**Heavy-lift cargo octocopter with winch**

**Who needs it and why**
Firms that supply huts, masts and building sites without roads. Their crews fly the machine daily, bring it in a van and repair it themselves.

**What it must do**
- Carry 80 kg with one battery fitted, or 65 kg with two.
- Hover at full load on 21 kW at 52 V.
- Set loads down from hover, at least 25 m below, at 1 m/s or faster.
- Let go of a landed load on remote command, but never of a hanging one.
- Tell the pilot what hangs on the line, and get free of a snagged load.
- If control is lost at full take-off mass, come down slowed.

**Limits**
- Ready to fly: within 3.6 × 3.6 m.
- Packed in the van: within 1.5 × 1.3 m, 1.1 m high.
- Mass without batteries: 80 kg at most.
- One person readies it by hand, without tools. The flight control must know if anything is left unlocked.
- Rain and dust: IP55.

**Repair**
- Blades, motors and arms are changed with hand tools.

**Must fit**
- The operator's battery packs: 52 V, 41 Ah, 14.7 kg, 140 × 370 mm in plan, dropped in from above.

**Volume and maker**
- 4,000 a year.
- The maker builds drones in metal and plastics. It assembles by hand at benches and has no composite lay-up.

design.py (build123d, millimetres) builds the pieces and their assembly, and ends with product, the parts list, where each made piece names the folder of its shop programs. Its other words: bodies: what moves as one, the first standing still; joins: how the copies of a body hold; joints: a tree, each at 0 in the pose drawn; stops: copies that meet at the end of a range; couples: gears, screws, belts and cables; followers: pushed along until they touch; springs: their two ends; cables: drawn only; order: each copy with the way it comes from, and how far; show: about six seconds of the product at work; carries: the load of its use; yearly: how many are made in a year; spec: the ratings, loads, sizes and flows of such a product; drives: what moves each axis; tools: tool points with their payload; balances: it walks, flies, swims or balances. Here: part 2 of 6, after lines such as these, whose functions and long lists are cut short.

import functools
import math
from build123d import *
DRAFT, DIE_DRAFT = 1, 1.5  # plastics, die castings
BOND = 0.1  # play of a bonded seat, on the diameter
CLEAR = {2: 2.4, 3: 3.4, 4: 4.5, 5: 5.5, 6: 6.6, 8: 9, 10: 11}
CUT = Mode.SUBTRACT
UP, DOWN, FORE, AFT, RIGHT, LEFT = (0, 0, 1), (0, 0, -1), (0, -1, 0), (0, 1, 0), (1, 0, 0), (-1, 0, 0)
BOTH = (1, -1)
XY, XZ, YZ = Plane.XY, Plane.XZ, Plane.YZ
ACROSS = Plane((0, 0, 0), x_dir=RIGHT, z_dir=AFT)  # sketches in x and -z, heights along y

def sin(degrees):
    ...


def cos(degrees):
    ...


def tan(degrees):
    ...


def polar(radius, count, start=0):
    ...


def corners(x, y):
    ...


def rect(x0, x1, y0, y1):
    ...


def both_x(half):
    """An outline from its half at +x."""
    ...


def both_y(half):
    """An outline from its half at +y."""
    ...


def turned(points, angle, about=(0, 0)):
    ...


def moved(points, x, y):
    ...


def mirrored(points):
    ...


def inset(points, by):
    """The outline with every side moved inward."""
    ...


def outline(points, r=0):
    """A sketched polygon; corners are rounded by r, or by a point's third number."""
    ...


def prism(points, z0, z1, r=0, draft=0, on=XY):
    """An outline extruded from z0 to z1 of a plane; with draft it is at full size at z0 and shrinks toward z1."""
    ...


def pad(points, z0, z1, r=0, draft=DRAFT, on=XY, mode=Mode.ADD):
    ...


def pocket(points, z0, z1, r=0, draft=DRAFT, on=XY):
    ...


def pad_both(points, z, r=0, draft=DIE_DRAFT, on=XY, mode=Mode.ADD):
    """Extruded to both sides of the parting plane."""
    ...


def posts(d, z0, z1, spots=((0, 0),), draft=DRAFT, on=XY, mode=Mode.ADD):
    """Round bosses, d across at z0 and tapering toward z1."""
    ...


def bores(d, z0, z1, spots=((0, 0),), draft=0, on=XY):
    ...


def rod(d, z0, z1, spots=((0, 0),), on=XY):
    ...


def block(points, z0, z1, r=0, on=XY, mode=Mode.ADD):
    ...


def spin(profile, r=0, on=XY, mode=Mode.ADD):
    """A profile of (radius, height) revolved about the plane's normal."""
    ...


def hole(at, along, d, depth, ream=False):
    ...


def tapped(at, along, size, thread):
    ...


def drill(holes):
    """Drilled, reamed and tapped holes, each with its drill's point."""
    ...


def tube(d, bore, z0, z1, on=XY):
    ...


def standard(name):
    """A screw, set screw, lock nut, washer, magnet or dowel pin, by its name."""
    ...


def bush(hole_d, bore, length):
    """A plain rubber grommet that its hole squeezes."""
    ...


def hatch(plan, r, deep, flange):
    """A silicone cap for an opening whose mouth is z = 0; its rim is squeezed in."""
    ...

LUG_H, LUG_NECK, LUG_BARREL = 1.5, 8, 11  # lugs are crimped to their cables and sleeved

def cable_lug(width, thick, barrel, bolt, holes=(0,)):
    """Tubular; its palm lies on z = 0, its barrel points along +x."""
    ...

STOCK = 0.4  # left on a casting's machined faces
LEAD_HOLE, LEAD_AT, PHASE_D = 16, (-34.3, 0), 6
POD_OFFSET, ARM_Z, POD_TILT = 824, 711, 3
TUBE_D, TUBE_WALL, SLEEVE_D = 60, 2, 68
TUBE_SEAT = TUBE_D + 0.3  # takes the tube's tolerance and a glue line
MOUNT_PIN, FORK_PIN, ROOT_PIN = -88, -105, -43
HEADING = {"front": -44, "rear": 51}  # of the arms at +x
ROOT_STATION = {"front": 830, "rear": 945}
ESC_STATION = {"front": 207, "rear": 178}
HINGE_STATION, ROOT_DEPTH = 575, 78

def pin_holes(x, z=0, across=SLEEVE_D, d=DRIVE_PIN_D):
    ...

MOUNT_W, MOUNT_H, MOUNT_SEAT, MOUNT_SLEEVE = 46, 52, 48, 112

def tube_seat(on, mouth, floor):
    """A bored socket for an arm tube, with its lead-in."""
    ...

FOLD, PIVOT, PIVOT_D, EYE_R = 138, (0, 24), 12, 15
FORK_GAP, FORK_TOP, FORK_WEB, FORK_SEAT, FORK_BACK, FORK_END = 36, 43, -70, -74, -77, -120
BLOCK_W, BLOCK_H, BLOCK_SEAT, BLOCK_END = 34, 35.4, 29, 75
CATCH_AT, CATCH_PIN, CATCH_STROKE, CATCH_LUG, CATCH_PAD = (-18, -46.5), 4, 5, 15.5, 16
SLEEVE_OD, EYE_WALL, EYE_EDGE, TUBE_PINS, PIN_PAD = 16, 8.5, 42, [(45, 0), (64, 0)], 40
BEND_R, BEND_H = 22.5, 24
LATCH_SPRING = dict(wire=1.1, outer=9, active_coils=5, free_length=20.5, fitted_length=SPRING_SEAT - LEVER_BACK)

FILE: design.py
def make_catch_pin():
    with BuildPart() as part:
        r, tip = CATCH_PIN / 2, -6 - CATCH_STROKE
        spin([(0, tip), (r - 0.6, tip), (r, tip + 0.6), (r, -1), (3, -1), (3, 5.5 - CATCH_STROKE), (r, 5.5 - CATCH_STROKE), (r, 10.2), (4.3, 10.2), (4.3, 4),
            (6, 4), (6, 10), (8, 13), (7, 15), (0, 15)])
    return part.part


HALL_H = 6


HALL_PLAN = corners(4, 7)


def make_hall_switch():
    with BuildPart() as part:
        block(HALL_PLAN, 0, HALL_H, 1)
    return part.part


def make_latch_spring():
    return tube(LATCH_SPRING["outer"], LATCH_SPRING["outer"] - 2 * LATCH_SPRING["wire"], 0, LATCH_SPRING["fitted_length"])


DUCT_X, DUCT_D, DUCT_FOOT, CORD_GRIP_H = (-24, 24), 22, 26.5, 6
# the ways of the supply pair and the signal lead, and of the six phase leads: place and diameter
FEED_WAYS = [((0, 5.3), 9), ((0, -5.3), 9), ((-7.6, 0), 3.5)]
GRIP_Y = PIVOT[1] - BEND_R - 4.5
GRIP_WAYS = [((GRIP_Y, 6.5), 9), ((GRIP_Y, -6.5), 9), ((GRIP_Y + 2.5, 16), 3.5)]
PHASE_WAYS = [(at, PHASE_D) for at in polar(6.9, 6, 30)]
CORD_GRIP_D = TUBE_D - 2 * TUBE_WALL + 0.8


def make_cord_grip():
    """Shuts the outer tube at the hinge and holds its three cables; their slack lies in the frame."""
    with BuildPart() as part:
        rod(CORD_GRIP_D, 0, CORD_GRIP_H)
        for at, d in GRIP_WAYS:
            bores(d, 0, CORD_GRIP_H, [at])
    return part.part


def outer_tube_holes(end):
    pins = [hole((x - HINGE_STATION, y, way * TUBE_D / 2), (0, 0, -way), 5.1, 4) for x, y in TUBE_PINS for way in BOTH]
    return pins + pin_holes(MOUNT_PIN, 0, TUBE_D, 5.1) + [hole((x - ESC_STATION[end], TUBE_D / 2, 0), FORE, DUCT_D, 6) for x in DUCT_X]


def inner_tube_holes(end):
    pins = [h for x in (FORK_PIN - HINGE_STATION, ROOT_PIN - ROOT_STATION[end]) for h in pin_holes(x, 0, TUBE_D, 5.1)]
    return pins + ANTENNA_DUCT * (end == "rear")


OUTER_SPAN = (BLOCK_SEAT - HINGE_STATION, -MOUNT_SEAT)
INNER_SPAN = {end: (-root - ROOT_DEPTH, FORK_SEAT - HINGE_STATION) for end, root in ROOT_STATION.items()}


def arm_tube(span, holes):
    with BuildPart() as part:
        add(tube(TUBE_D, TUBE_D - 2 * TUBE_WALL, *span, YZ))
        drill(holes)
    return part.part


def make_front_outer_tube():
    return arm_tube(OUTER_SPAN, outer_tube_holes("front"))


def make_rear_outer_tube():
    return arm_tube(OUTER_SPAN, outer_tube_holes("rear"))


def make_front_inner_tube():
    return arm_tube(INNER_SPAN["front"], inner_tube_holes("front"))


def make_rear_inner_tube():
    return arm_tube(INNER_SPAN["rear"], inner_tube_holes("rear"))


# cradle and controller case clamp the outer tube between them; origin on the tube's axis, the case at +y
CLAMP_BOLTS, CLAMP_GAP, CRADLE_L, CRADLE_FLANGE = corners(53, 37), 1, 62, 6
CRADLE_FORK, CRADLE_REACH, CRADLE_MOUTH = (-82, -60), 88, 72


def make_arm_cradle():
    """Its fork straddles the neighbouring arm when both are folded, the front one to 136 degrees."""
    with BuildPart() as part:
        shell = TUBE_D / 2 + 3
        pad(rect(*CRADLE_FORK, -37, 37), -CLAMP_GAP, -CRADLE_REACH, 3, 0.55, ACROSS)
        pocket(rect(CRADLE_FORK[0] + 2.6, CRADLE_FORK[1] - 2.6, -34, 34), -CRADLE_REACH, -CLAMP_GAP - 2.5, 1.5, 0.55, ACROSS)
        block([(-CRADLE_REACH - 1, -34), (-CRADLE_MOUTH + 33, -30, 26), (-CRADLE_MOUTH + 33, 30, 26), (-CRADLE_REACH - 1, 34)], -90, -50, on=YZ, mode=CUT)
        add(tube(2 * shell, TUBE_D, CRADLE_FORK[0] + 1, CRADLE_L, YZ) & prism(rect(-90, CRADLE_L, -50, 50), -CLAMP_GAP, -40, draft=DRAFT, on=ACROSS))
        pad(rect(-CRADLE_L, CRADLE_L, -43, 43), -CLAMP_GAP, -CRADLE_FLANGE + 1.5, 5, on=ACROSS)
        posts(11, -CLAMP_GAP - 1, -CRADLE_FLANGE, CLAMP_BOLTS, on=ACROSS)
        bores(TUBE_D, -90, 90, on=YZ)
        bores(CLEAR[5], 0, -CRADLE_FLANGE, CLAMP_BOLTS, on=ACROSS)
        pocket([(-42, -12), (10, -12), (24, 0), (10, 12), (-42, 12)], -shell - 1, -20, 6, on=ACROSS)
    return part.part


ESC_L, ESC_H, ESC_BASE, ESC_FLOOR, ESC_RIM, ESC_LID = 76, 52, 42, 45, 78, 88
GASKET_SHEET, GASKET_H, LID_COLLAR = 3, 2, 6.5  # the lid's collars stop it at a third's squeeze
ESC_PLAN = corners(ESC_L, ESC_H)
ESC_LID_BOLTS = corners(ESC_L - 5.6, ESC_H - 5.6)
# the controllers and their seats
ESC_BOARD, ESC_BOARD_H, ESC_BOARD_Z, ESC_BOARD_BOLTS = (144, 47), 2, 24.7, [(-67, 9), (67, 9), (12.5, -4)]
PAD_SHEET, PAD_H, BOARD_POST = 2, 1.6, 6.5
POST_D, POST_H, POST_HOLE, POST_ROW, FUSE_PITCH, FUSE_TAB = 9, 10, 5.3, -5.5, 30, 1
ESC_POSTS = {"minus": (-24, POST_ROW), "plus": (24, POST_ROW), "feed": (24 + FUSE_PITCH, POST_ROW), "U": (-44, -16.5), "V": (0, -16.5), "W": (44, -16.5)}
ESC_SOCKETS = {"signal": (-66, -19), "through": (-56, -19)}
LINK_BOARD, LINK_Y, LINK_SLEEVE_H, LINK_HOLE = (126, 35), 5.7, 2.4, POST_D + 0.1
LINK_POSTS = moved([ESC_POSTS[pole] for pole in ("minus", "plus", "feed")], 0, -LINK_Y)
ESC_FLOOR_BOLTS = [(-way * x, way * (ESC_BOARD_Z + y)) for way in BOTH for x, y in ESC_BOARD_BOLTS]
ESC_HOLES = [tapped((x, CLAMP_GAP, z), AFT, 5, 12) for x, z in CLAMP_BOLTS] + [tapped((x, ESC_RIM, z), FORE, 4, 10)
    for x, z in ESC_LID_BOLTS] + [tapped((x, ESC_FLOOR + PAD_H, z), FORE, 3, 8) for x, z in ESC_FLOOR_BOLTS]


def esc_case_casting():
    with BuildPart() as part:
        fins = [prism(rect(x - 1.4, x + 1.4, -48, 48), ESC_BASE + 1, 8, draft=DRAFT, on=ACROSS) for x in (-43, -33, -24, -15, -5, 5, 15, 24, 33, 43)]
        add(Compound(fins) & prism(both_y([(0, 28), (26, 48), (ESC_BASE + 1, 48)]), -60, 60, on=YZ))
        for x in (CLAMP_BOLTS[0][0], CLAMP_BOLTS[1][0]):
            pad(rect(x - 3.2, x + 3.2, -37, 37), ESC_BASE + 1, CLAMP_GAP, on=ACROSS)
        posts(10.4, ESC_BASE + 1, CLAMP_GAP, CLAMP_BOLTS, 0.8, ACROSS)
        bores(3.6, CLAMP_GAP, 14, CLAMP_BOLTS, 2, ACROSS)
        posts(DUCT_D + 6, ESC_BASE + 1, 22, [(x, 0) for x in DUCT_X], on=ACROSS)
        bores(TUBE_D, -90, 90, on=YZ)
        pad(ESC_PLAN, ESC_RIM, ESC_BASE, 7, DIE_DRAFT, ACROSS)
        pocket(inset(ESC_PLAN, 2.2), ESC_RIM, ESC_FLOOR, 5, DIE_DRAFT, ACROSS)
        for x, y in ESC_LID_BOLTS:
            add(prism(moved(corners(6.3, 6.3), x, y), ESC_FLOOR - 1, ESC_RIM, 3, 0.6, ACROSS) & prism(inset(ESC_PLAN, 1), ESC_RIM, ESC_BASE, 6,
                DIE_DRAFT, ACROSS))
        bores(2.8, ESC_RIM, ESC_RIM - 10, ESC_LID_BOLTS, 2, ACROSS)
        bores(6, ESC_BASE, ESC_RIM - 16, corners(ESC_L - 6.6, ESC_H - 6.6), 2, ACROSS)
        posts(BOARD_POST, ESC_FLOOR - 1, ESC_FLOOR + PAD_H, [(x, -z) for x, z in ESC_FLOOR_BOLTS], 3, ACROSS)
        bores(DUCT_D + 1, ESC_FLOOR, 20, [(x, 0) for x in DUCT_X], DIE_DRAFT, ACROSS)
    return part.part


def make_esc_case():
    with BuildPart() as part:
        add(esc_case_casting())
        drill(ESC_HOLES)
    return part.part


def make_esc_lid():
    with BuildPart() as part:
        seat = ESC_RIM + GASKET_H
        pad(ESC_PLAN, seat, seat + 3, 7, on=ACROSS)
        crown = both_x([(ESC_L - 16, 2 - ESC_H), (ESC_L - 2, 16 - ESC_H), (ESC_L - 2, ESC_H - 16), (ESC_L - 16, ESC_H - 2)])
        pad(crown, seat + 1, ESC_LID + 4, 6, 15, ACROSS)
        pocket(inset(crown, 2), seat, ESC_LID + 2, 5, 15, ACROSS)
        posts(LID_COLLAR, seat, ESC_RIM, ESC_LID_BOLTS, on=ACROSS)
        bores(CLEAR[4], ESC_RIM, seat + 3, ESC_LID_BOLTS, on=ACROSS)
    return part.part


GASKET_WINDOW = both_x([(ESC_L - 17, 4 - ESC_H), (ESC_L - 4, 17 - ESC_H), (ESC_L - 4, ESC_H - 17), (ESC_L - 17, ESC_H - 4)])


def make_esc_gasket():
    with BuildPart() as part:
        block(ESC_PLAN, 0, GASKET_SHEET, 7)
        block(GASKET_WINDOW, 0, GASKET_SHEET, 3, mode=CUT)
        bores(LID_COLLAR, 0, GASKET_SHEET, ESC_LID_BOLTS)
    return part.part


DUCT_PLUG_H = ESC_FLOOR - DUCT_FOOT


def duct_plug(ways):
    """A tapered grommet that seals a duct of the case round its cables, and lines the tube's hole."""
    with BuildPart() as part:
        posts(DUCT_D + 1.6, DUCT_PLUG_H, 0, draft=DIE_DRAFT)
        for at, d in ways:
            bores(d, 0, DUCT_PLUG_H, [at])
    return part.part


def make_feed_grommet():
    return duct_plug(FEED_WAYS)


def make_phase_grommet():
    return duct_plug(PHASE_WAYS)


BOARD_H = 1.6


def board(size, bolts, leads=(), lead_d=0, height=BOARD_H):
    with BuildPart() as part:
        block(corners(size[0] / 2, size[1] / 2), 0, height)
        for d, spots in ((3.2, bolts), (lead_d, leads)):
            if spots:
                bores(d, 0, height, spots)
    return part.part


def esc_outline():
    """Cut away round the case's corner bosses and its two ducts."""
    x, y = ESC_BOARD[0] / 2, ESC_BOARD[1] / 2
    duct = [(DUCT_X[1] + u, v - y) for u, v in ((-12.5, 0), (-12.5, 4), (-5, 11.3), (5, 11.3), (12.5, 4), (12.5, 0))]
    return both_x([*duct, (x, -y), (x, y - 9), (x - 9, y - 9), (x - 9, y)])


def make_esc_board():
    with BuildPart() as part:
        block(esc_outline(), 0, ESC_BOARD_H)
        bores(3.2, 0, ESC_BOARD_H, ESC_BOARD_BOLTS)
        bores(POST_HOLE, 0, ESC_BOARD_H, list(ESC_POSTS.values()))
    return part.part


PAD_PLAN = both_x([(63, -11.5), (63, 22.5)])


def make_thermal_pad():
    with BuildPart() as part:
        block(PAD_PLAN, 0, PAD_SHEET)
        bores(BOARD_POST + 0.5, 0, PAD_SHEET, ESC_BOARD_BOLTS[2:])
    return part.part


def make_link_board():
    """The capacitors of one speed controller; it hangs on three sleeves that stand on that board's supply posts."""
    return board(LINK_BOARD, (), LINK_POSTS, LINK_HOLE)


def make_link_sleeve():
    """Soldered in, and proud of both faces: the current and the screw's load pass from lug to post through copper, not through the laminate."""
    return tube(POST_D, POST_HOLE, 0, LINK_SLEEVE_H)


CONE_WASHER_D, CONE_WASHER_H, TERMINAL_LENGTHS = 9, 1, (10, 12, 14)


def terminal_screw(length):
    """ISO 4762 M5 with a captive ribbed conical spring washer, drawn pressed flat; z = 0 is the washer's face."""
    with BuildPart() as part:
        add(Pos(0, 0, CONE_WASHER_H) * standard(f"ISO4762 M5x{length}"))
        rod(CONE_WASHER_D, 0, CONE_WASHER_H)
    return part.part


POST_THREAD = tapped((0, 0, POST_H), DOWN, 5, POST_H - 1.5)


def make_power_post():
    with BuildPart() as part:
        rod(POST_D, 0, POST_H)
        rod(POST_HOLE - 0.1, 0.2 - ESC_BOARD_H, 0)
        bores(5, POST_H - POST_THREAD["tap_depth"], POST_H)
    return part.part


FEED_BARREL, PHASE_BARREL = 8.5, 6.5


def make_feed_lug():
    return cable_lug(11, LUG_H, FEED_BARREL, 5)


def make_phase_lug():
    """Its barrel stands at a right angle."""
    with BuildPart() as part:
        block(rect(-4.5, LUG_NECK + 1, -4.5, 4.5), 0, LUG_H, 2)
        rod(PHASE_BARREL, 0, LUG_BARREL + 2, [(LUG_NECK + 1, 0)])
        bores(PHASE_BARREL - 2, 4, LUG_BARREL + 2, [(LUG_NECK + 1, 0)])
        bores(5.3, 0, LUG_H)
    return part.part


def make_rotor_fuse():
    with BuildPart() as part:
        block(corners(FUSE_PITCH / 2 + 5.5, 5.5), 0, FUSE_TAB, 2)
        block(corners(8, 6), 0, 8, 1)
        bores(CLEAR[5], 0, FUSE_TAB, mirrored([(FUSE_PITCH / 2, 0)]))
    return part.part


ANTENNA_STATION, ANTENNA_FOOT = 818, -48
ANTENNA_DUCT = [hole((-ANTENNA_STATION, 0, -TUBE_D / 2), UP, 5, 4)]
CLIP_HOLES = [tapped((0, 0, ANTENNA_FOOT), UP, 5, 9.5)]
CLIP_SLOT = rect(-4.5, 4.5, -28, 12)  # in x and -z; it leaves two bands on each side


def clip_slot(way):
    return prism(CLIP_SLOT, way * (TUBE_D / 2 + 4), 0, 3, DRAFT, ACROSS)


def antenna_clip_moulding():
    with BuildPart() as part:
        for way in BOTH:
            posts(TUBE_D + 6, 0, way * 9, on=YZ)
        pad_both([(-22, -22), (-17, ANTENNA_FOOT + 4, 3), (-7, ANTENNA_FOOT), (7, ANTENNA_FOOT), (17, ANTENNA_FOOT + 4, 3), (22, -22)], 9, draft=DRAFT, on=YZ)
        for way in BOTH:
            bores(TUBE_D + 0.4, way * 9, 0, draft=DRAFT, on=YZ)
            pocket(both_x([(0, -33.4), (18.6, -27.6), (15.3, ANTENNA_FOOT + 5.8), (6.5, ANTENNA_FOOT + 2.8)]), way * 9, way * 4, 1, on=YZ)
            for side in BOTH:
                pocket([(side * 4.5, -33.2), (side * 17.6, -28.6), (side * 14.8, ANTENNA_FOOT + 6.3), (side * 4.5, ANTENNA_FOOT + 3.4)], way * 4.5,
                    way * 1.2, 1, on=YZ)
            add(clip_slot(way), mode=CUT)
        bores(3.9, ANTENNA_FOOT, -TUBE_D / 2 + 1, draft=DRAFT)
    return part.part


def make_antenna_clip():
    with BuildPart() as part:
        add(antenna_clip_moulding())
        drill(CLIP_HOLES)
    return part.part


def make_antenna_grommet():
    return bush(ANTENNA_DUCT[0]["d"], 2.5, 3.5)


ARM_STUD, NOSE_STUD = 8, 11


def rod_antenna(length, stud):
    with BuildPart() as part:
        spin([(0, -length), (4.6, -length, 3), (5.6, -8), (6.5, -6), (6.5, 0), (2.5, 0), (2.5, stud), (0, stud)])
    return part.part


def make_arm_antenna():
    return rod_antenna(68, ARM_STUD)


def make_nose_antenna():
    return rod_antenna(95, NOSE_STUD)


# ---------------------------------------------------------------- centre frame: z = 0 is the plane of the arms
ENDS = ("front", "rear")
POD = {"front": (POD_OFFSET, -POD_OFFSET), "rear": (POD_OFFSET, POD_OFFSET)}
FRAME_H, PLATE_H, PLATE_BEND = 35, 3, 4  # plates and beams under the shells
PLATE_TOP = FRAME_H + PLATE_H
SOCKET_W, SOCKET_LIP = 42.5, 7
SOCKET_BOLTS = [(x, y) for x in (-18, -68) for y in (36.5, -36.5)]
SOCKET_STUD, SOCKET_STUD_D = [(-43, 0)], 28  # passes the arm's bending into the plates


def at_root(end, points):
    """Points given round an arm's root, as they lie on the frame's +x side."""
    return moved(turned(moved(points, -ROOT_STATION[end], 0), HEADING[end]), *POD[end])


def socket_duct():
    return Solid.make_cone(25, 24.7, 6, Plane((1 - ROOT_DEPTH, 0, 0), z_dir=LEFT))


def root_socket_casting():
    with BuildPart() as part:
        drafted = lambda x0, x1: Compound([prism(rect(x0, x1, -SOCKET_W, SOCKET_W), 0, way * 40, draft=DRAFT) for way in BOTH])
        add(prism(corners(SOCKET_W + 0.5, FRAME_H), -6, 1, 9, on=YZ) & drafted(-5, 0))
        add(Solid.make_cylinder(SLEEVE_D / 2, ROOT_DEPTH + 5 + SOCKET_LIP, YZ.offset(-ROOT_DEPTH - 5)) & drafted(-ROOT_DEPTH - 4, 20))
        for x in {x for x, _ in SOCKET_BOLTS}:
            pad_both(rect(x - 2.2, x + 2.2, -36, 36), FRAME_H, draft=DRAFT)
        for way in BOTH:
            posts(13.4, 0, way * FRAME_H, SOCKET_BOLTS)
            bores(8, way * FRAME_H, 0, SOCKET_BOLTS, DRAFT)
            posts(SOCKET_STUD_D + 0.2, way * 29, way * (PLATE_TOP - 0.2), SOCKET_STUD)
            bores(SOCKET_STUD_D - 8, way * PLATE_TOP, way * (SLEEVE_D / 2 + 0.2), SOCKET_STUD, 3)
        bores(9, 0, -3, corners(33, 25), 5, YZ)
        bores(TUBE_SEAT - 2 * STOCK, SOCKET_LIP, STOCK - ROOT_DEPTH, draft=DRAFT, on=YZ)
        add(socket_duct(), mode=CUT)
    return part.part


def make_root_socket():
    with BuildPart() as part:
        add(root_socket_casting())
        tube_seat(YZ, SOCKET_LIP, -ROOT_DEPTH)
        drill(pin_holes(ROOT_PIN))
    return part.part


BEAM_W, BEAM_WALL, BEAM_LAND, BEAM_BOSS = 30, 2, 5, 7
SIDE_BEAM, SIDE_BEAM_L, CROSS_BEAM_Y, CROSS_BEAM_L = (205, -80), 80, (-214, 60), 135
SIDE_BEAM_BOLTS, CROSS_BEAM_BOLTS, HANGER_BOLTS, HANGER_BOLT_Z = (-62, 62), (-118, 118), (-50, 0, 50), -22
FLANK, RADAR_EARS, DECK_SCREW_Z = SIDE_BEAM[0] + BEAM_W / 2, 47, 12
BEAM_SCREWS = mirrored([(SIDE_BEAM[0], SIDE_BEAM[1] + y) for y in SIDE_BEAM_BOLTS]) + [(x, y) for y in CROSS_BEAM_Y for x in CROSS_BEAM_BOLTS]
# thrust puts the top plate in compression: screws at mid-span hold it down on both cross beams, and it buckles only at twice full thrust
MID_BOLTS = (-12, 12)
TOP_SCREWS = BEAM_SCREWS + [(x, y) for y in CROSS_BEAM_Y for x in MID_BOLTS]
CORNER_BOLTS = [p for end in ENDS for p in mirrored(at_root(end, SOCKET_BOLTS))]
CORNER_STUDS = [p for end in ENDS for p in mirrored(at_root(end, SOCKET_STUD))]
BEAM_DUCTS, BEAM_DUCT_D, BEAM_DUCT_Z = (-30, 0, 30), 22, -15

def beam_void():
    """One extrusion serves all four beams; it is thick where it is tapped."""
    y, z, land, boss = BEAM_W / 2 - BEAM_WALL, FRAME_H - BEAM_WALL, FRAME_H - BEAM_LAND, BEAM_W / 2 - BEAM_BOSS
    ring = both_x([(5, -land), (5, -z), (y, -z), (y, z), (5, z), (5, land)])
    return ring[:9] + [(-y, HANGER_BOLT_Z + 6), (-boss, HANGER_BOLT_Z + 6), (-boss, HANGER_BOLT_Z - 6), (-y, HANGER_BOLT_Z - 6)] + ring[9:]


def beam_holes(stations):
    return [tapped((x, 0, way * FRAME_H), (0, 0, -way), 5, BEAM_LAND + 2) for x in stations for way in BOTH]


SIDE_BEAM_HOLES = beam_holes(SIDE_BEAM_BOLTS) + [tapped((x, -BEAM_W / 2, HANGER_BOLT_Z), AFT, 6, BEAM_BOSS + 2) for x in HANGER_BOLTS]
CROSS_BEAM_HOLES = beam_holes(CROSS_BEAM_BOLTS) + [hole((x, -BEAM_W / 2, BEAM_DUCT_Z), AFT, BEAM_DUCT_D, BEAM_W + 1) for x in BEAM_DUCTS]
CROSS_BEAM_HOLES += [tapped((x, 0, FRAME_H), DOWN, 5, BEAM_LAND + 2) for x in MID_BOLTS]
TERMINAL_X = 59
RAIL_X, RAIL_W, RAIL_H, RAIL_WALL, RAIL_SPAN = 85, 25, 30, 2, (-226, 276)  # two rails under the bottom plate carry the parachute
CROSS_BEAM_HOLES += [tapped((way * RAIL_X, 0, -FRAME_H), UP, 5, BEAM_LAND + 2) for way in BOTH]
CROSS_BEAM_HOLES += [hole((x, -8, FRAME_H), DOWN, 4, BEAM_WALL + 1) for x in (-TERMINAL_X, 0, TERMINAL_X)]  # under the tips of the top plate's screws


def frame_beam(half, holes):
    with BuildPart() as part:
        block(corners(BEAM_W / 2, FRAME_H), -half, half, 1, YZ)
        block(beam_void(), -half, half, 1, YZ, CUT)
        drill(holes)
    return part.part


def make_beam_grommet():
    return bush(BEAM_DUCT_D, 19, BEAM_W + 2)


def make_side_beam():
    return frame_beam(SIDE_BEAM_L, SIDE_BEAM_HOLES)


def make_cross_beam():
    return frame_beam(CROSS_BEAM_L, CROSS_BEAM_HOLES)


MAST_Y, MAST_FOOT_D, MAST_TOP, MAST_CAP_TOP, SHELL = -286, 119, 240, 267, 2.2
MAST_EAR_R, MAST_EARS, SCANNER_SCREWS = 64, (90, 210, 330), [(-14, 0), (14, 0)]
MAST_SCREWS = polar(MAST_EAR_R, 3, MAST_EARS[0])
MAST_EAR_H = 5
TERMINAL_Y, TERMINAL_SCREWS = 20, mirrored([(TERMINAL_X, 52)])
FRONT_CORNER, REAR_CORNER = (at_root(end, [(-7, -SOCKET_W + 0.5), (-7, SOCKET_W - 0.5)]) for end in ENDS)
PLATE_FLANK = [*FRONT_CORNER, (FLANK, -179), (FLANK, 8), *REAR_CORNER]
TOP_PLAN = both_x([(34, -348, 20), (68, -326, 10), (68, -224), (143, -224), *PLATE_FLANK, (148, 57, 2), (140, 76)])
TOP_WINDOWS = [rect(-180, 180, -165, -10), rect(-99, 99, TERMINAL_Y - 1, TERMINAL_Y + 18), moved(corners(9, 9), 0, MAST_Y + 34)]
STUD_HOLES = (SOCKET_STUD_D + 0.3, CORNER_STUDS)
# bought boxes under the nose's roof: middle, half width and height
UNITS = {"Vision computer": (-68, 42, 24), "Radio": (40, 22, 16), "Position receiver": (88, 20, 12)}
UNIT_Y, UNIT_L, UNIT_SCREW_Y = -192, 24, 10
UNIT_SCREWS = [(x + way * (half - 6), UNIT_Y + UNIT_SCREW_Y) for x, half, _ in UNITS.values() for way in BOTH]
TOP_HOLES = [STUD_HOLES, (CLEAR[6], CORNER_BOLTS), (CLEAR[5], TOP_SCREWS), (CLEAR[4], moved(SCANNER_SCREWS, 0, MAST_Y)), (CLEAR[3], UNIT_SCREWS)]
TOP_TAPS = [tapped((x, y, PLATE_TOP), DOWN, 3, 5) for x, y in TERMINAL_SCREWS + moved(MAST_SCREWS, 0, MAST_Y)]
GPS_AT = [(167, -203), (-167, -203)]


def plate(plan, windows, holes, z0, z1, r=5):
    block(plan, z0, z1, r)
    for window in windows:
        block(window, z0, z1, r, mode=CUT)
    for d, spots in holes:
        bores(d, z0, z1, spots)


def make_top_plate():
    with BuildPart() as part:
        plate(TOP_PLAN, TOP_WINDOWS, TOP_HOLES, FRAME_H, PLATE_TOP)
        drill(TOP_TAPS)
    return part.part


# tabs of the bottom plate, which the nose is screwed to: x0, x1, y where the bend starts, up or down, straight length; the left one stands in, beside the lidar
NOSE_TABS = [(-70, 70, -343, -1, 19), (140, 162, -260, 1, 17), (-130, -108, -292, 1, 17)]
NOSE_SCREWS = [(x, NOSE_TABS[tab][2] - PLATE_BEND - PLATE_H, z) for tab, x, z in ((0, 60, -52), (0, -60, -52), (1, 153, -26), (2, -119, -26))]


def bottom_half(tab):
    """The outline on the side of this tab."""
    (inner, outer), y, front = sorted(map(abs, tab[:2])), tab[2], -246
    chin = [(NOSE_TABS[0][1], NOSE_TABS[0][2], 0), (NOSE_TABS[0][1], front)]
    tongue = [(inner, front, 3), (inner, y, 0), (outer, y, 0), (outer, front, 0)]
    half = dict.fromkeys([*chin, *tongue, (NOSE_TABS[1][1], front, 0), *PLATE_FLANK, (153, 100), (110, 150), (110, 292)])
    return [(math.copysign(p[0], tab[0]), *p[1:]) for p in half]


BOTTOM_PLAN = bottom_half(NOSE_TABS[1]) + bottom_half(NOSE_TABS[2])[::-1]
FC_Y, FC_EARS, FC_HATCH, CHUTE_Y, CHUTE_BOLTS = -288, [(-63, 0), (63, 0)], corners(48, 33), 230, corners(RAIL_X, 32)
BOTTOM_WINDOWS = [rect(100, 180, -160, -10), rect(-180, -100, -160, -10), rect(-60, 60, -100, 20), rect(-36, 36, 98, 183), moved(FC_HATCH, 0, FC_Y)]
RAIL_SCREWS = [(way * RAIL_X, y) for way in BOTH for y in CROSS_BEAM_Y]
RISER_EYES = mirrored([(RAIL_X, 100)])
NOSE_ANTENNAS = mirrored([(121, -238)])
DOWN_RADAR_Y, REAR_RADAR_Y = -150, 272
DOWN_RADAR_BOLTS, FUSE_AT, FUSE_EARS = mirrored([(RADAR_EARS, DOWN_RADAR_Y)]), {"Winch fuse": (-92, 26), "Avionics fuse": (92, 26)}, [(-28, 0), (28, 0)]
FUSE_SCREWS = [p for at in FUSE_AT.values() for p in moved(FUSE_EARS, *at)]
BOTTOM_HOLES = [STUD_HOLES, (CLEAR[8], RISER_EYES), (CLEAR[6], CORNER_BOLTS),
    (CLEAR[5], BEAM_SCREWS + RAIL_SCREWS + moved(CHUTE_BOLTS, 0, CHUTE_Y) + NOSE_ANTENNAS), (CLEAR[4], DOWN_RADAR_BOLTS)]
BOTTOM_TAPS = [tapped((x, y, -PLATE_TOP), UP, 3, 5) for x, y in moved(FC_EARS, 0, FC_Y) + moved(SCANNER_SCREWS, 0, REAR_RADAR_Y) + FUSE_SCREWS]
BOTTOM_TAPS += [tapped(at, AFT, 3, 5) for at in NOSE_SCREWS]


def make_bottom_plate():
    with BuildPart() as part:
        plate(BOTTOM_PLAN, BOTTOM_WINDOWS, BOTTOM_HOLES, -PLATE_TOP, -FRAME_H)
        for x0, x1, y, way, length in NOSE_TABS:
            inner, outer = (-FRAME_H, -PLATE_TOP)[::way]
            r, tip = PLATE_BEND, inner + way * (PLATE_BEND + length)
            block([(y + 1, outer), (y - r - PLATE_H, outer, r + PLATE_H), (y - r - PLATE_H, tip), (y - r, tip), (y - r, inner, r), (y + 1, inner)],
                x0, x1, on=YZ)
        drill(BOTTOM_TAPS)
    return part.part


RAIL_STATIONS = [*CROSS_BEAM_Y, *(CHUTE_Y + y for _, y in CHUTE_BOLTS[1:3])]
RAIL_HOLES = [hole((0, y, way * RAIL_H / 2), (0, 0, -way), d, RAIL_WALL + 1) for y in RAIL_STATIONS for way, d in ((1, CLEAR[5]), (-1, 10.5))]
RAIL_HOLES += [hole((0, RISER_EYES[0][1], RAIL_H / 2), DOWN, CLEAR[8], RAIL_H + 1)]


def make_chute_rail():
    """Takes the ejector's recoil and the riser's pull to both cross beams."""
    with BuildPart() as part:
        section = corners(RAIL_W / 2, RAIL_H / 2)
        block(section, *RAIL_SPAN, on=ACROSS)
        block(inset(section, RAIL_WALL), *RAIL_SPAN, on=ACROSS, mode=CUT)
        drill(RAIL_HOLES)
    return part.part


# ---------------------------------------------------------------- shells
DECK_TOP, SKIRT, NOSE_REAR, ROOF_END, SEAM, NOSE_ROUND = 46.5, -22, -258, -152, 0.3, 6
NOSE_FACETS = [
    [(45, -404, 16), (-45, -404, 16), (93, -352, 76)],  # brow
    [(45, -404, 16), (-45, -404, 16), (82, -364, -52)],  # chin
    [(45, -404, 16), (45, -404, 0), (177, -262, 0)],  # cheek
    [(93, -352, 76), (-93, -352, 76), (0, -300, 84)],  # forehead
    [(0, -300, 84), (50, -300, 84), (0, ROOF_END, 87)],  # roof
    [(93, -352, 76), (177, -262, 42), (118, ROOF_END, 87)],  # shoulder
    [(82, -364, -52), (177, -262, -44), (90, NOSE_REAR, -98)],  # jaw
    [(55, -354, -69), (-55, -354, -69), (90, NOSE_REAR, -98)],  # belly
]
ROOF_BACK = [(0, ROOF_END + 6, 87), (50, ROOF_END + 6, 87), (0, -105, DECK_TOP)]
LIDAR_AT, LIDAR_W, CHEEK_DRAFT = (-149, -321, 6), 27, 0.6
LIDAR_SEAT = Plane(LIDAR_AT, x_dir=UP, z_dir=(-cos(CHEEK_DRAFT), -sin(CHEEK_DRAFT), 0))
CAMERA_AT, CAMERA_EARS = (0, -352, -88), 32
LIDAR_SCREWS = [(-14, 0), (14, 0)]


@functools.cache
def nose_body(wall=0):
    """The faceted nose with its edges rounded, or with a wall the room inside it."""
    body = Solid.make_box(420, 330, 260, Plane((-210, -420, -130)))
    for facet in [*NOSE_FACETS, ROOF_BACK]:
        for way in BOTH:
            a, b, c = (Vector(way * x, y, z) for x, y, z in facet)
            normal = (b - a).cross(c - a).normalized()
            normal *= math.copysign(1, normal.dot(a - Vector(0, -280, 0)))
            if way > 0 or abs(normal.X) > 1e-6:
                body = body.split(Plane(a - normal * NOSE_ROUND, z_dir=normal), Keep.BOTTOM)
    return body.offset_3d(None, NOSE_ROUND - wall)


SKIRT_W = SOCKET_W + 3.6
DECK_FRONT, DECK_REAR = (at_root(end, [(-0.5, -SKIRT_W), (-0.5, SKIRT_W)]) for end in ENDS)
DECK_INNER = at_root("front", [(-86, -SKIRT_W)])[0]
DECK_PLAN = both_x([(DECK_INNER[0], ROOF_END + SEAM, 0), (*DECK_INNER, 0), *DECK_FRONT, (231, -186), (231, -22), (250, -4), (250, 36), *DECK_REAR,
    (143, 56), (100, 56), (100, -45)])
MAST_SLOT = 59.5


def mast_slot(grow):
    return [(-MAST_SLOT - grow, MAST_Y - MAST_SLOT - grow, MAST_SLOT + grow - 0.5),
        (MAST_SLOT + grow, MAST_Y - MAST_SLOT - grow, MAST_SLOT + grow - 0.5), (MAST_SLOT + grow + 3, -140), (-MAST_SLOT - grow - 3, -140)]


NOSE_HOLES = [hole(LIDAR_SEAT.from_local_coords(at), -LIDAR_SEAT.z_dir, d, 4) for at, d in zip([*LIDAR_SCREWS, (0, 0)], (CLEAR[3], CLEAR[3], 10))]


def nose_trims():
    """What is left open toward the rear: for the arm sockets, the frame, the mast and the antenna posts."""
    side = at_root("front", [(40, -SKIRT_W - SEAM), (-86, -SKIRT_W - SEAM)])
    rooms = [prism(both_x([side[1], side[0], (300, -300), (300, 0)]), -PLATE_TOP - 20, DECK_TOP + SEAM), prism(rect(-300, 300, ROOF_END, 0), 0, 150),
        prism(mast_slot(0), 50, 100)]
    rooms.append(prism([(NOSE_REAR, -150), (NOSE_REAR, DECK_TOP + SEAM), (0, DECK_TOP + SEAM + 2.5), (0, -150)], -300, 300, on=YZ))
    for x, y in GPS_AT:
        way = math.copysign(1, x)
        rooms.append(prism([(x - way * 32.6, y - 32.6, 32), (x + way * 60, y - 32.6), (x + way * 60, -140), (x - way * 34, -140)], 0, 100))
    return rooms


def nose_pods(wall=0):
    """The lidar's seat and the camera's chin, or with a wall the rooms in them."""
    x, y, z = LIDAR_AT
    cheek, chin = rect(x - 42 * tan(CHEEK_DRAFT), -60, -z - 22, -z + 22), rect(-42, 42, 60, -CAMERA_AT[2] + 18)
    return [prism(inset(cheek, wall), y + 42, y - 11 + wall, 5 - wall, CHEEK_DRAFT, ACROSS),
        prism(inset(chin, wall), NOSE_REAR, CAMERA_AT[1] + wall, 5 - wall, DRAFT, ACROSS)]


def nose_moulding():
    with BuildPart() as part:
        add(nose_body())
        add(nose_pods())
        add(prism(mast_slot(3), 70, 90) & prism([(-360, 70), (-360, 85.3), (ROOF_END, 87.5), (ROOF_END, 70)], -80, 80, on=YZ))
        add([nose_body(SHELL), *nose_pods(SHELL)], mode=CUT)
        for x, y, z in NOSE_SCREWS:
            add(Solid.make_cone(6.2, 6.9, 36, Plane((x, y, z), z_dir=FORE)) & nose_body(1))
            bores(8.4, y - 2.5, y - 40, [(x, -z)], -DRAFT, ACROSS)
            bores(CLEAR[3], y, y - 3, [(x, -z)], on=ACROSS)
        ears = mirrored([(CAMERA_EARS, -CAMERA_AT[2])])
        posts(7, CAMERA_AT[1] + 1, CAMERA_AT[1] + 9, ears, on=ACROSS)
        bores(2.3, CAMERA_AT[1], CAMERA_AT[1] + 9, ears, on=ACROSS)
        bores(12, CAMERA_AT[1], CAMERA_AT[1] + 3, [(0, -CAMERA_AT[2])], on=ACROSS)
        for room in nose_trims():
            add(room, mode=CUT)
    return part.part


def make_nose():
    with BuildPart() as part:
        add(nose_moulding())
        drill(NOSE_HOLES)
    return part.part


GPS_BASE, GPS_TOP, GPS_CAP_D, HANGER_H, PORTS = 86.5, 125, 45, 5, [(249.7, 16, 8), (230.7, -160, 12)]
DECK_SCREWS = [(SIDE_BEAM[1] + way * RADAR_EARS, DECK_SCREW_Z) for way in BOTH]
DECK_HOLES = [hole((way * 232, y, z), (-way, 0, 0), CLEAR[4], 8) for way in BOTH
    for y, z in DECK_SCREWS] + [hole((way * (x + 1), y, z), (-way, 0, 0), 22, 5) for way in BOTH for x, y, z in PORTS]


def deck_tongue(z):
    """Behind the mast, it closes the nose's slot."""
    return prism(both_x([(MAST_SLOT - SEAM, MAST_Y + 20), (MAST_SLOT + 2.3, ROOF_END + 2)]), z,
        100).cut(Solid.make_cylinder(MAST_SLOT, 200, Plane((0, MAST_Y, -50))))


def gps_post(at, wall=0):
    """An antenna's post with its sloping shoulder, or with a wall the room inside it."""
    foot, shoulder = DECK_TOP - 1 - wall, GPS_BASE - 4 - wall / 2
    profile = [(0, foot), (32 - wall, foot), (30.7 - wall, shoulder), (GPS_CAP_D / 2 + 1.5 - wall / 4, GPS_BASE - wall), (0, GPS_BASE - wall)]
    return Pos(at) * Solid.revolve(XZ.location * outline(profile), 360, Axis.Z)


def deck_rooms():
    """Its hollow, and the openings in its skirt."""
    rooms = [prism(inset(DECK_PLAN, SHELL), SKIRT, DECK_TOP - SHELL, 4, DRAFT),
        nose_body(SHELL) & prism(rect(-130, 130, ROOF_END - 9, 0), DECK_TOP - 3, 100, draft=DRAFT),
        prism(rect(-152, 152, -238, 80), SKIRT, DECK_TOP - SHELL, draft=DRAFT)]
    rooms += [gps_post(at, SHELL) for at in GPS_AT]
    return rooms + [prism([(way * x, y) for x, y in at_root(end, rect(-9, 20, -SOCKET_W - 1.3, SOCKET_W + 1.3))], SKIRT, PLATE_TOP + SEAM,
        draft=DRAFT) for way in BOTH for end in ENDS]


def deck_moulding():
    with BuildPart() as part:
        pad(DECK_PLAN, SKIRT, DECK_TOP, 6, DRAFT)
        chamfer(part.faces().sort_by(Axis.Z)[-1].edges(), 1.5)
        add(nose_body() & prism(rect(-132, 132, ROOF_END + SEAM, 0), DECK_TOP - 1, 100, draft=DRAFT))
        add((nose_body() & deck_tongue(70)).cut(nose_body(SHELL)))
        add([gps_post(at) for at in GPS_AT])
        for room in deck_rooms():
            add(room, mode=CUT)
        bores(GPS_CAP_D - 6, GPS_BASE - 3, GPS_BASE, GPS_AT)
        for way in BOTH:
            for y, z in DECK_SCREWS:
                pad(rect(way * (FLANK + HANGER_H - 0.2), way * 229.5, y - 5, y + 5), DECK_TOP - 2, z - 8, draft=0.55)
    return part.part


def make_deck():
    with BuildPart() as part:
        add(deck_moulding())
        drill(DECK_HOLES)
    return part.part


def make_gps_cap():
    with BuildPart() as part:
        r = GPS_CAP_D / 2
        spin([(0, GPS_TOP), (r - 1.2, GPS_TOP, 2.5), (r, GPS_BASE), (r - 3.1, GPS_BASE), (r - 3.15, GPS_BASE - 2), (r - 4.4, GPS_BASE - 2),
            (r - 4.9, GPS_TOP - 2), (0, GPS_TOP - 2)])
    return part.part


def make_gps_antenna():
    with BuildPart() as part:
        rod(30, GPS_TOP - 32, GPS_TOP - 2)
    return part.part


MAST_NECK = MAST_FOOT_D / 2 - (MAST_TOP - PLATE_TOP) * tan(1.3)


def make_mast():
    with BuildPart() as part:
        posts(MAST_FOOT_D - 0.4, PLATE_TOP, MAST_TOP, draft=1.3)
        for angle in MAST_EARS:
            pad(turned(rect(50, MAST_EAR_R + 5, -7, 7), angle), PLATE_TOP, PLATE_TOP + MAST_EAR_H, 4)
        bores(MAST_FOOT_D - 0.4 - 2 * SHELL, PLATE_TOP, MAST_TOP, draft=1.3)
        bores(CLEAR[3], PLATE_TOP, PLATE_TOP + MAST_EAR_H, MAST_SCREWS)
    return part.part


EYE_Z, EYE_D = 251, 15
EYE_HOLES = [hole((x, y, EYE_Z), (-x / 56, -y / 56, 0), EYE_D + BOND, 8) for x, y in polar(56, 4, 45)]


def mast_cap_moulding():
    with BuildPart() as part:
        r, inner = MAST_NECK - 0.2, MAST_NECK - SHELL - 0.3
        spin([(0, MAST_CAP_TOP), (r - 8, MAST_CAP_TOP, 3), (r - 0.5, MAST_CAP_TOP - 11, 6), (r, MAST_TOP), (inner, MAST_TOP),
            (inner - 0.05, MAST_TOP - 3), (inner - 1.6, MAST_TOP - 3), (inner - 2, MAST_CAP_TOP - 12), (r - 9.4, MAST_CAP_TOP - SHELL),
            (0, MAST_CAP_TOP - SHELL)])
    return part.part


def make_mast_cap():
    with BuildPart() as part:
        add(mast_cap_moulding())
        drill(EYE_HOLES)
    return part.part


def make_fisheye():
    with BuildPart() as part:
        spin([(0, -14), (EYE_D / 2, -14), (EYE_D / 2, 0), (5.5, 0), (5, -0.6), (3, 1), (0, 1.6)])
    return part.part


RADAR_W, RADAR_H, RADAR_EAR_H = 40, 30, 3.5


def make_radar():
    with BuildPart() as part:
        block(corners(RADAR_W, RADAR_W), 0, 13, 7)
        block(corners(RADAR_W + 2, RADAR_W + 2), 13, 19, 8)
        add(prism(corners(RADAR_W + 3, RADAR_W + 3), 15.7, 16.3) - prism(corners(RADAR_W + 1, RADAR_W + 1), 15.7, 16.3, 7), mode=CUT)  # the lid's seam
        pad(corners(RADAR_W, RADAR_W), 19, RADAR_H, 7, 8)
        block(corners(RADAR_EARS + 5, 6), 0, RADAR_EAR_H, 4)
        bores(CLEAR[4], 0, RADAR_EAR_H, mirrored([(RADAR_EARS, 0)]))
    return part.part


# the scanner in the mast
SCANNER_BASE, SCANNER_TOP, CARRIER_H, CARRIER_BEND, CARRIER_BACK, CARRIER_TOP = 22, 30, 3, 4, 17, 128
SCANNER_TAPS = [tapped((x, y, 0), UP, 4, 8) for x, y in SCANNER_SCREWS]
TURNTABLE_TAPS = [tapped((x, y, SCANNER_TOP), DOWN, 3, 5) for x, y in SCANNER_SCREWS]
CARRIER_W, CARRIER_FRONT, SCAN_Z = 21, -14, 72
CARRIER_EARS = [SCAN_Z + way * RADAR_EARS for way in BOTH]


def make_scanner_stator():
    with BuildPart() as part:
        rod(52, 0, SCANNER_BASE)
        bores(12.1, 4, SCANNER_BASE)
        drill(SCANNER_TAPS)
    return part.part


def make_scanner_rotor():
    with BuildPart() as part:
        rod(46, SCANNER_BASE + 0.5, SCANNER_TOP)
        rod(12, 4.05, SCANNER_TOP)
        drill(TURNTABLE_TAPS)
    return part.part


def make_radar_carrier():
    with BuildPart() as part:
        inner = CARRIER_BACK - CARRIER_H
        block([(CARRIER_FRONT, 0), (CARRIER_BACK, 0, CARRIER_BEND + CARRIER_H), (CARRIER_BACK, CARRIER_TOP), (inner, CARRIER_TOP),
            (inner, CARRIER_H, CARRIER_BEND), (CARRIER_FRONT, CARRIER_H)], -CARRIER_W, CARRIER_W, on=YZ)
        bores(CLEAR[3], 0, CARRIER_H, SCANNER_SCREWS)
        bores(CLEAR[4], inner, CARRIER_BACK, [(0, -z) for z in CARRIER_EARS], on=ACROSS)
    return part.part


LIDAR_TAPS = [tapped((x, y, 0), UP, 3, 8) for x, y in LIDAR_SCREWS]


def make_lidar():
    with BuildPart() as part:
        block(corners(LIDAR_W, LIDAR_W), 0, 28, 3)
        for z in range(3, 27, 4):
            for way in BOTH:
                block(rect(way * (LIDAR_W - 6), way * 30, 3 - LIDAR_W, LIDAR_W - 3), z, z + 2.4, mode=CUT)
        spin([(0, 28), (26, 28), (26, 31), (25, 31), (25, 32), (26, 32), (26, 34), (23, 38), (0, 38)])
        drill(LIDAR_TAPS)
    return part.part


def make_lidar_dome():
    with BuildPart() as part:
        spin([(0, 38), (22, 38), (22, 61, 21), (0, 61)])
    return part.part


def make_pilot_camera():
    with BuildPart() as part:
        pad(corners(26, 16), 0, 24, 5, 5)
        block(rect(-CAMERA_EARS - 6, CAMERA_EARS + 6, -12, 8), 0, 3, 4)
        add([prism(rect(x - 0.8, x + 0.8, -12, 12), 23, 26) for x in (-19, -14, 14, 19)])
        spin([(0, 24), (10, 24), (9, 28), (6.5, 28), (6, 27), (0, 29)])
        bores(3.2, 0, 3, mirrored([(CAMERA_EARS, 0)]))
    return part.part


def make_port_cap():
    with BuildPart() as part:
        spin([(0, 5), (15, 5, 2), (16, 0), (11.03, 0), (11.03, -5), (8, -5), (8, 2), (0, 2)])
        block([(-6, 10), (6, 10), (4, 30), (-4, 30)], 0, 3, 1.5)
    return part.part


# ---------------------------------------------------------------- avionics but for the terminals
FC_PLAN, FC_H, FC_BOARD, FC_BOARD_BOLTS, FC_BOARD_Z = corners(56, 40), 22, (100, 68), corners(44, 28), 12
# the board hangs with its parts downward, so that a finger reaches its sockets through the hatch in the bottom plate
FC_LEADS = [(3.5, 24), (-3.5, 24)]
FC_ROWS = {28.5: ("Arm 1", "Arm 2", "Lamp", "Arm 3", "Arm 4", "Parachute"), 20.5: ("Latch 1", "Latch 2", "Latch 3", "Latch 4", "Scanner", "Winch"),
    12.5: ("Vision", "Radio", "RTK", "Side radar", "Ground radar", "Rear radar")}
FC_SOCKETS = {name: (x, y) for y, row in FC_ROWS.items() for x, name in zip((-32.5, -22, -12, 12, 22, 32.5), row)}
FC_AERIAL = (-45.5, -1.5)
FC_HOLES = [tapped((x, y, FC_BOARD_Z + BOARD_H), UP, 3, 7) for x, y in FC_BOARD_BOLTS]


NOTCH_W, NOTCH_H, COMB_H, COMB_GRIP = 38, 17, 4, 0.5
COMB_PLAN = both_x([(NOTCH_W, 0), (NOTCH_W - NOTCH_H * tan(5), NOTCH_H)])
FC_ENDS = {**FC_SOCKETS, "plus": FC_LEADS[0], "minus": FC_LEADS[1], "Hook antenna": FC_AERIAL}
FC_LEAD_D = {**dict.fromkeys(FC_SOCKETS, 3.5), "plus": 3, "minus": 3, "Hook antenna": 2.5}
COMB_WAYS = dict(zip(sorted(FC_ENDS, key=lambda name: -FC_ENDS[name][0]), [(6.4 * k, z) for k in range(-5, 6) for z in (5, 12)]))
COMB_HOLES = [(FC_LEAD_D[name] - COMB_GRIP, at) for name, at in COMB_WAYS.items()]
FC_GASKET_SHEET, FC_FOOT = 2, 1.4  # the case's two feet stop it at 30% squeeze
FC_Z, FC_GASKET_PLAN, FC_GASKET_WINDOW = FC_FOOT - FRAME_H, inset(FC_PLAN, -2), inset(FC_HATCH, -1)


def fc_notch():
    return prism(rect(-NOTCH_W, NOTCH_W, 35, 45), 0, NOTCH_H, draft=5)


def make_lead_comb():
    """Foam, which shuts the case's notch: one hole for each lead, and smaller than it."""
    with BuildPart() as part:
        plate(COMB_PLAN, [], [(d, [at]) for d, at in COMB_HOLES], 0, COMB_H, 0)
    return part.part


def make_fc_gasket():
    """Foam, between the bottom plate and the rim and comb of the case."""
    with BuildPart() as part:
        plate(FC_GASKET_PLAN, [FC_GASKET_WINDOW], [], 0, FC_GASKET_SHEET, 6)
    return part.part


def make_fc_hatch():
    return hatch(FC_HATCH, 5, PLATE_H, 2.5)


def fc_case_casting():
    with BuildPart() as part:
        pad(FC_PLAN, 0, FC_H, 6, DIE_DRAFT)
        pad(corners(FC_EARS[1][0] + 6, 7), 0, 3, 5, 3)
        add([prism(rect(x - 1.1, x + 1.1, -34, 34), FC_H - 1, FC_H + 9, draft=2) for x in range(-48, 49, 8)])
        pocket(inset(FC_PLAN, 2), 0, FC_H - 2, 4, DIE_DRAFT)
        posts(7.5, FC_H - 1, FC_BOARD_Z + BOARD_H, FC_BOARD_BOLTS, 2)
        posts(7.5, FC_H - 1, FC_H + 3.5, FC_BOARD_BOLTS, 3)
        posts(9, 0, -FC_FOOT, FC_EARS, 3)
        bores(CLEAR[3] + 0.5, -FC_FOOT, 3, FC_EARS, 3)
        add(fc_notch(), mode=CUT)
    return part.part


def make_fc_case():
    with BuildPart() as part:
        add(fc_case_casting())
        drill(FC_HOLES)
    return part.part


def make_flight_board():
    return board(FC_BOARD, FC_BOARD_BOLTS, FC_LEADS, 2)


def unit_taps(name):
    return [tapped((way * (UNITS[name][1] - 6), UNIT_SCREW_Y, 0), UP, 3, 6) for way in BOTH]


def unit(name):
    """A sealed, finned box with a row of sockets on its front."""
    _, half, high = UNITS[name]
    with BuildPart() as part:
        block(corners(half, UNIT_L), 0, high, 3)
        add([prism(rect(x - 1.5, x + 1.5, -UNIT_L, UNIT_L), high - 2, high) for x in range(8 - half, half - 6, 6)], mode=CUT)
        block(rect(4 - half, half - 4, -UNIT_L - 2, -UNIT_L), 2, 9)
        drill(unit_taps(name))
    return part.part


def make_vision_computer():
    return unit("Vision computer")


def make_radio():
    return unit("Radio")


def make_position_receiver():
    return unit("Position receiver")


HOOK_ANTENNA = (0, NOSE_REAR - 32, CAMERA_AT[2] - 18 + SHELL + 32 * tan(DRAFT))  # on the floor of the chin


def make_hook_antenna():
    return board((60, 20), (), height=0.6)


# the minus bar lies left of a wall and the plus bar right of it, each behind a clear cover; the lugs come up through the floor
BLOCK_L, BLOCK_TALL, BLOCK_DEEP, BLOCK_WALL = 99, 33, 24, 2
BAR_X, BAR_L, BAR_W, BAR_H, BAR_Y, BAR_Z, BAR_ROWS = 49.5, 46.5, 14, 5, 14, BLOCK_TALL / 2, (-7, 7)
ARM_TERMINALS, PACK_TERMINALS, BRANCH_TERMINAL, BAR_FIXINGS = (-40.5, -11.5, 11.5, 40.5), (-26, 26), (0, -8.5), [(0, 0.5), (0, 9.5)]
ARM_LUG, PACK_LUG = (11, 2.5, FEED_BARREL, 5), (16, 3.5, 13, 6)  # width, palm, barrel and screw
BAR_TAPS = [tapped((x, y, BAR_H), DOWN, size, BAR_H + 2.5) for row, size in ((ARM_TERMINALS, 5), (PACK_TERMINALS, 6)) for x in row for y in BAR_ROWS]
BAR_TAPS += [tapped((*BRANCH_TERMINAL, BAR_H), DOWN, 5, BAR_H + 2)] + [hole((*at, BAR_H), DOWN, 3.8, BAR_H + 1) for at in BAR_FIXINGS]
TERMINAL_EAR = 3
TERMINAL_HOLES = [hole((x, y - TERMINAL_Y, 0), UP, CLEAR[3], 5) for x, y in TERMINAL_SCREWS]
BAR_ROOM = corners(BLOCK_L - BLOCK_WALL - BAR_X + 0.5, BAR_Z - BLOCK_WALL)


def terminal_notches():
    return [prism(rect(way * BAR_X - BAR_L - 0.6, way * BAR_X + BAR_L + 0.6, -4, 2), 0, BAR_Y + 1, draft=DRAFT, on=ACROSS) for way in BOTH]


def terminal_block_moulding():
    with BuildPart() as part:
        floor, back = BLOCK_DEEP - 2.4, BAR_Y + BAR_H
        pad(rect(-BLOCK_L, BLOCK_L, -BLOCK_TALL, 0), 0, BLOCK_DEEP, 3, on=ACROSS)
        for x, y in TERMINAL_SCREWS:
            pad(rect(x - 6, x + 6, -TERMINAL_EAR - 0.1, -0.3), BLOCK_DEEP - 1, y - TERMINAL_Y + 6, draft=0.6, on=ACROSS)
        for x in (-BAR_X, BAR_X):
            pocket(moved(BAR_ROOM, x, -BAR_Z), 0, floor, 1, on=ACROSS)
            fixings = moved([(u, -v) for u, v in BAR_FIXINGS], x, -BAR_Z)
            posts(7.4, floor + 1, back, fixings, on=ACROSS)
            posts(7.4, floor + 1, BLOCK_DEEP + 6, fixings, on=ACROSS)
            bores(3, back, BLOCK_DEEP + 4, fixings, 0.6, ACROSS)
            for way in BOTH:
                pad(moved(corners(1, 12), x + way * 34, -BAR_Z), floor + 1, back, on=ACROSS)
        add(terminal_notches(), mode=CUT)
    return part.part


def make_terminal_block():
    with BuildPart() as part:
        add(terminal_block_moulding())
        drill(TERMINAL_HOLES)
    return part.part


def make_terminal_cover():
    return hatch(BAR_ROOM, 1.2, 2, 1.2)


def make_bus_bar():
    with BuildPart() as part:
        block(corners(BAR_L, BAR_W), 0, BAR_H)
        drill(BAR_TAPS)
    return part.part


def make_arm_lug():
    return cable_lug(*ARM_LUG, BAR_ROWS)


def make_pack_lug():
    return cable_lug(*PACK_LUG, BAR_ROWS)


def make_fuse_holder():
    with BuildPart() as part:
        block(corners(22, 10), 0, 18, 3)
        block(corners(FUSE_EARS[1][0] + 4, 4.5), 0, 3, 3)
        bores(CLEAR[3], 0, 3, FUSE_EARS)
    return part.part


# ---------------------------------------------------------------- parachute: origin under the middle of its box
CHUTE_RIM, CHUTE_TOP, CHUTE_LIP = 77, 102, 7
CHUTE_PLAN = both_x([(134, -70), (181, -30), (181, 52), (163, 70)])
CHUTE_SCREWS = mirrored([(177, -12), (177, 40)])
CHUTE_WEB = 0.8  # the ejector tears the lid off at the webs under its screws; the riser leaves under its front edge
EJECTOR_TAPS = [tapped((x, y, SHELL), UP, 5, 9) for x, y in CHUTE_BOLTS]  # ejector and canopy


def riser_notch():
    return prism(rect(-9, 9, -72, -59), CHUTE_RIM, CHUTE_RIM - 9, draft=3)


def make_chute_tub():
    with BuildPart() as part:
        pad(inset(CHUTE_PLAN, CHUTE_LIP), CHUTE_RIM, 0, 10, 1.5)
        pad(CHUTE_PLAN, CHUTE_RIM, CHUTE_RIM - 3, 12)
        for x, y in CHUTE_SCREWS:
            pad(moved(corners(4.6, 3.3), x - math.copysign(1.3, x), y), CHUTE_RIM - 1, CHUTE_RIM - 9, 3)
        for x in (-120, -90, 90, 120):
            pad(rect(x - 1, x + 1, -68, -60), CHUTE_RIM - 1, 50, draft=0.6)
        pocket(inset(CHUTE_PLAN, CHUTE_LIP + SHELL), CHUTE_RIM, SHELL, 8, 1.5)
        bores(2.3, CHUTE_RIM, CHUTE_RIM - 9, CHUTE_SCREWS)
        bores(CLEAR[5], 0, SHELL, CHUTE_BOLTS)
        bores(10, 0, SHELL, [(0, -54)])
        bores(6, 0, 0.8, moved(SCANNER_SCREWS, 0, REAR_RADAR_Y - CHUTE_Y), 10)  # over the tips of the rear radar's screws
        add(riser_notch(), mode=CUT)
    return part.part

def make_chute_lid():
    with BuildPart() as part:
        crown = both_x([(128, -62), (173, -26), (173, 48), (158, 62)])
        pad(CHUTE_PLAN, CHUTE_RIM, CHUTE_RIM + 3, 12)
        pad(crown, CHUTE_RIM + 1, CHUTE_TOP, 0, 14)
        block([(-71, CHUTE_RIM + 11), (-46, CHUTE_TOP + 1), (-71, CHUTE_TOP + 1)], -76, 76, on=YZ, mode=CUT)
        add(prism(inset(crown, SHELL + 0.5), CHUTE_RIM, CHUTE_TOP - SHELL, 0,
            13).cut(prism([(-71, CHUTE_RIM + 8.4), (-44, CHUTE_TOP - 0.4), (-71, CHUTE_TOP)], -78.4, 78.4, on=YZ)), mode=CUT)
        bores(3.2, CHUTE_RIM, CHUTE_RIM + 3, CHUTE_SCREWS)
        bores(6, CHUTE_RIM + 3, CHUTE_RIM + CHUTE_WEB, CHUTE_SCREWS, DRAFT)
    return part.part


def make_ejector():
    with BuildPart() as part:
        block(corners(120, 46), SHELL, 20, 14)
        drill(EJECTOR_TAPS)
    return part.part


EYE_NUT_Z = 19
EYE_NUT_THREAD = tapped((0, 0, 0), UP, 8, 10.5)
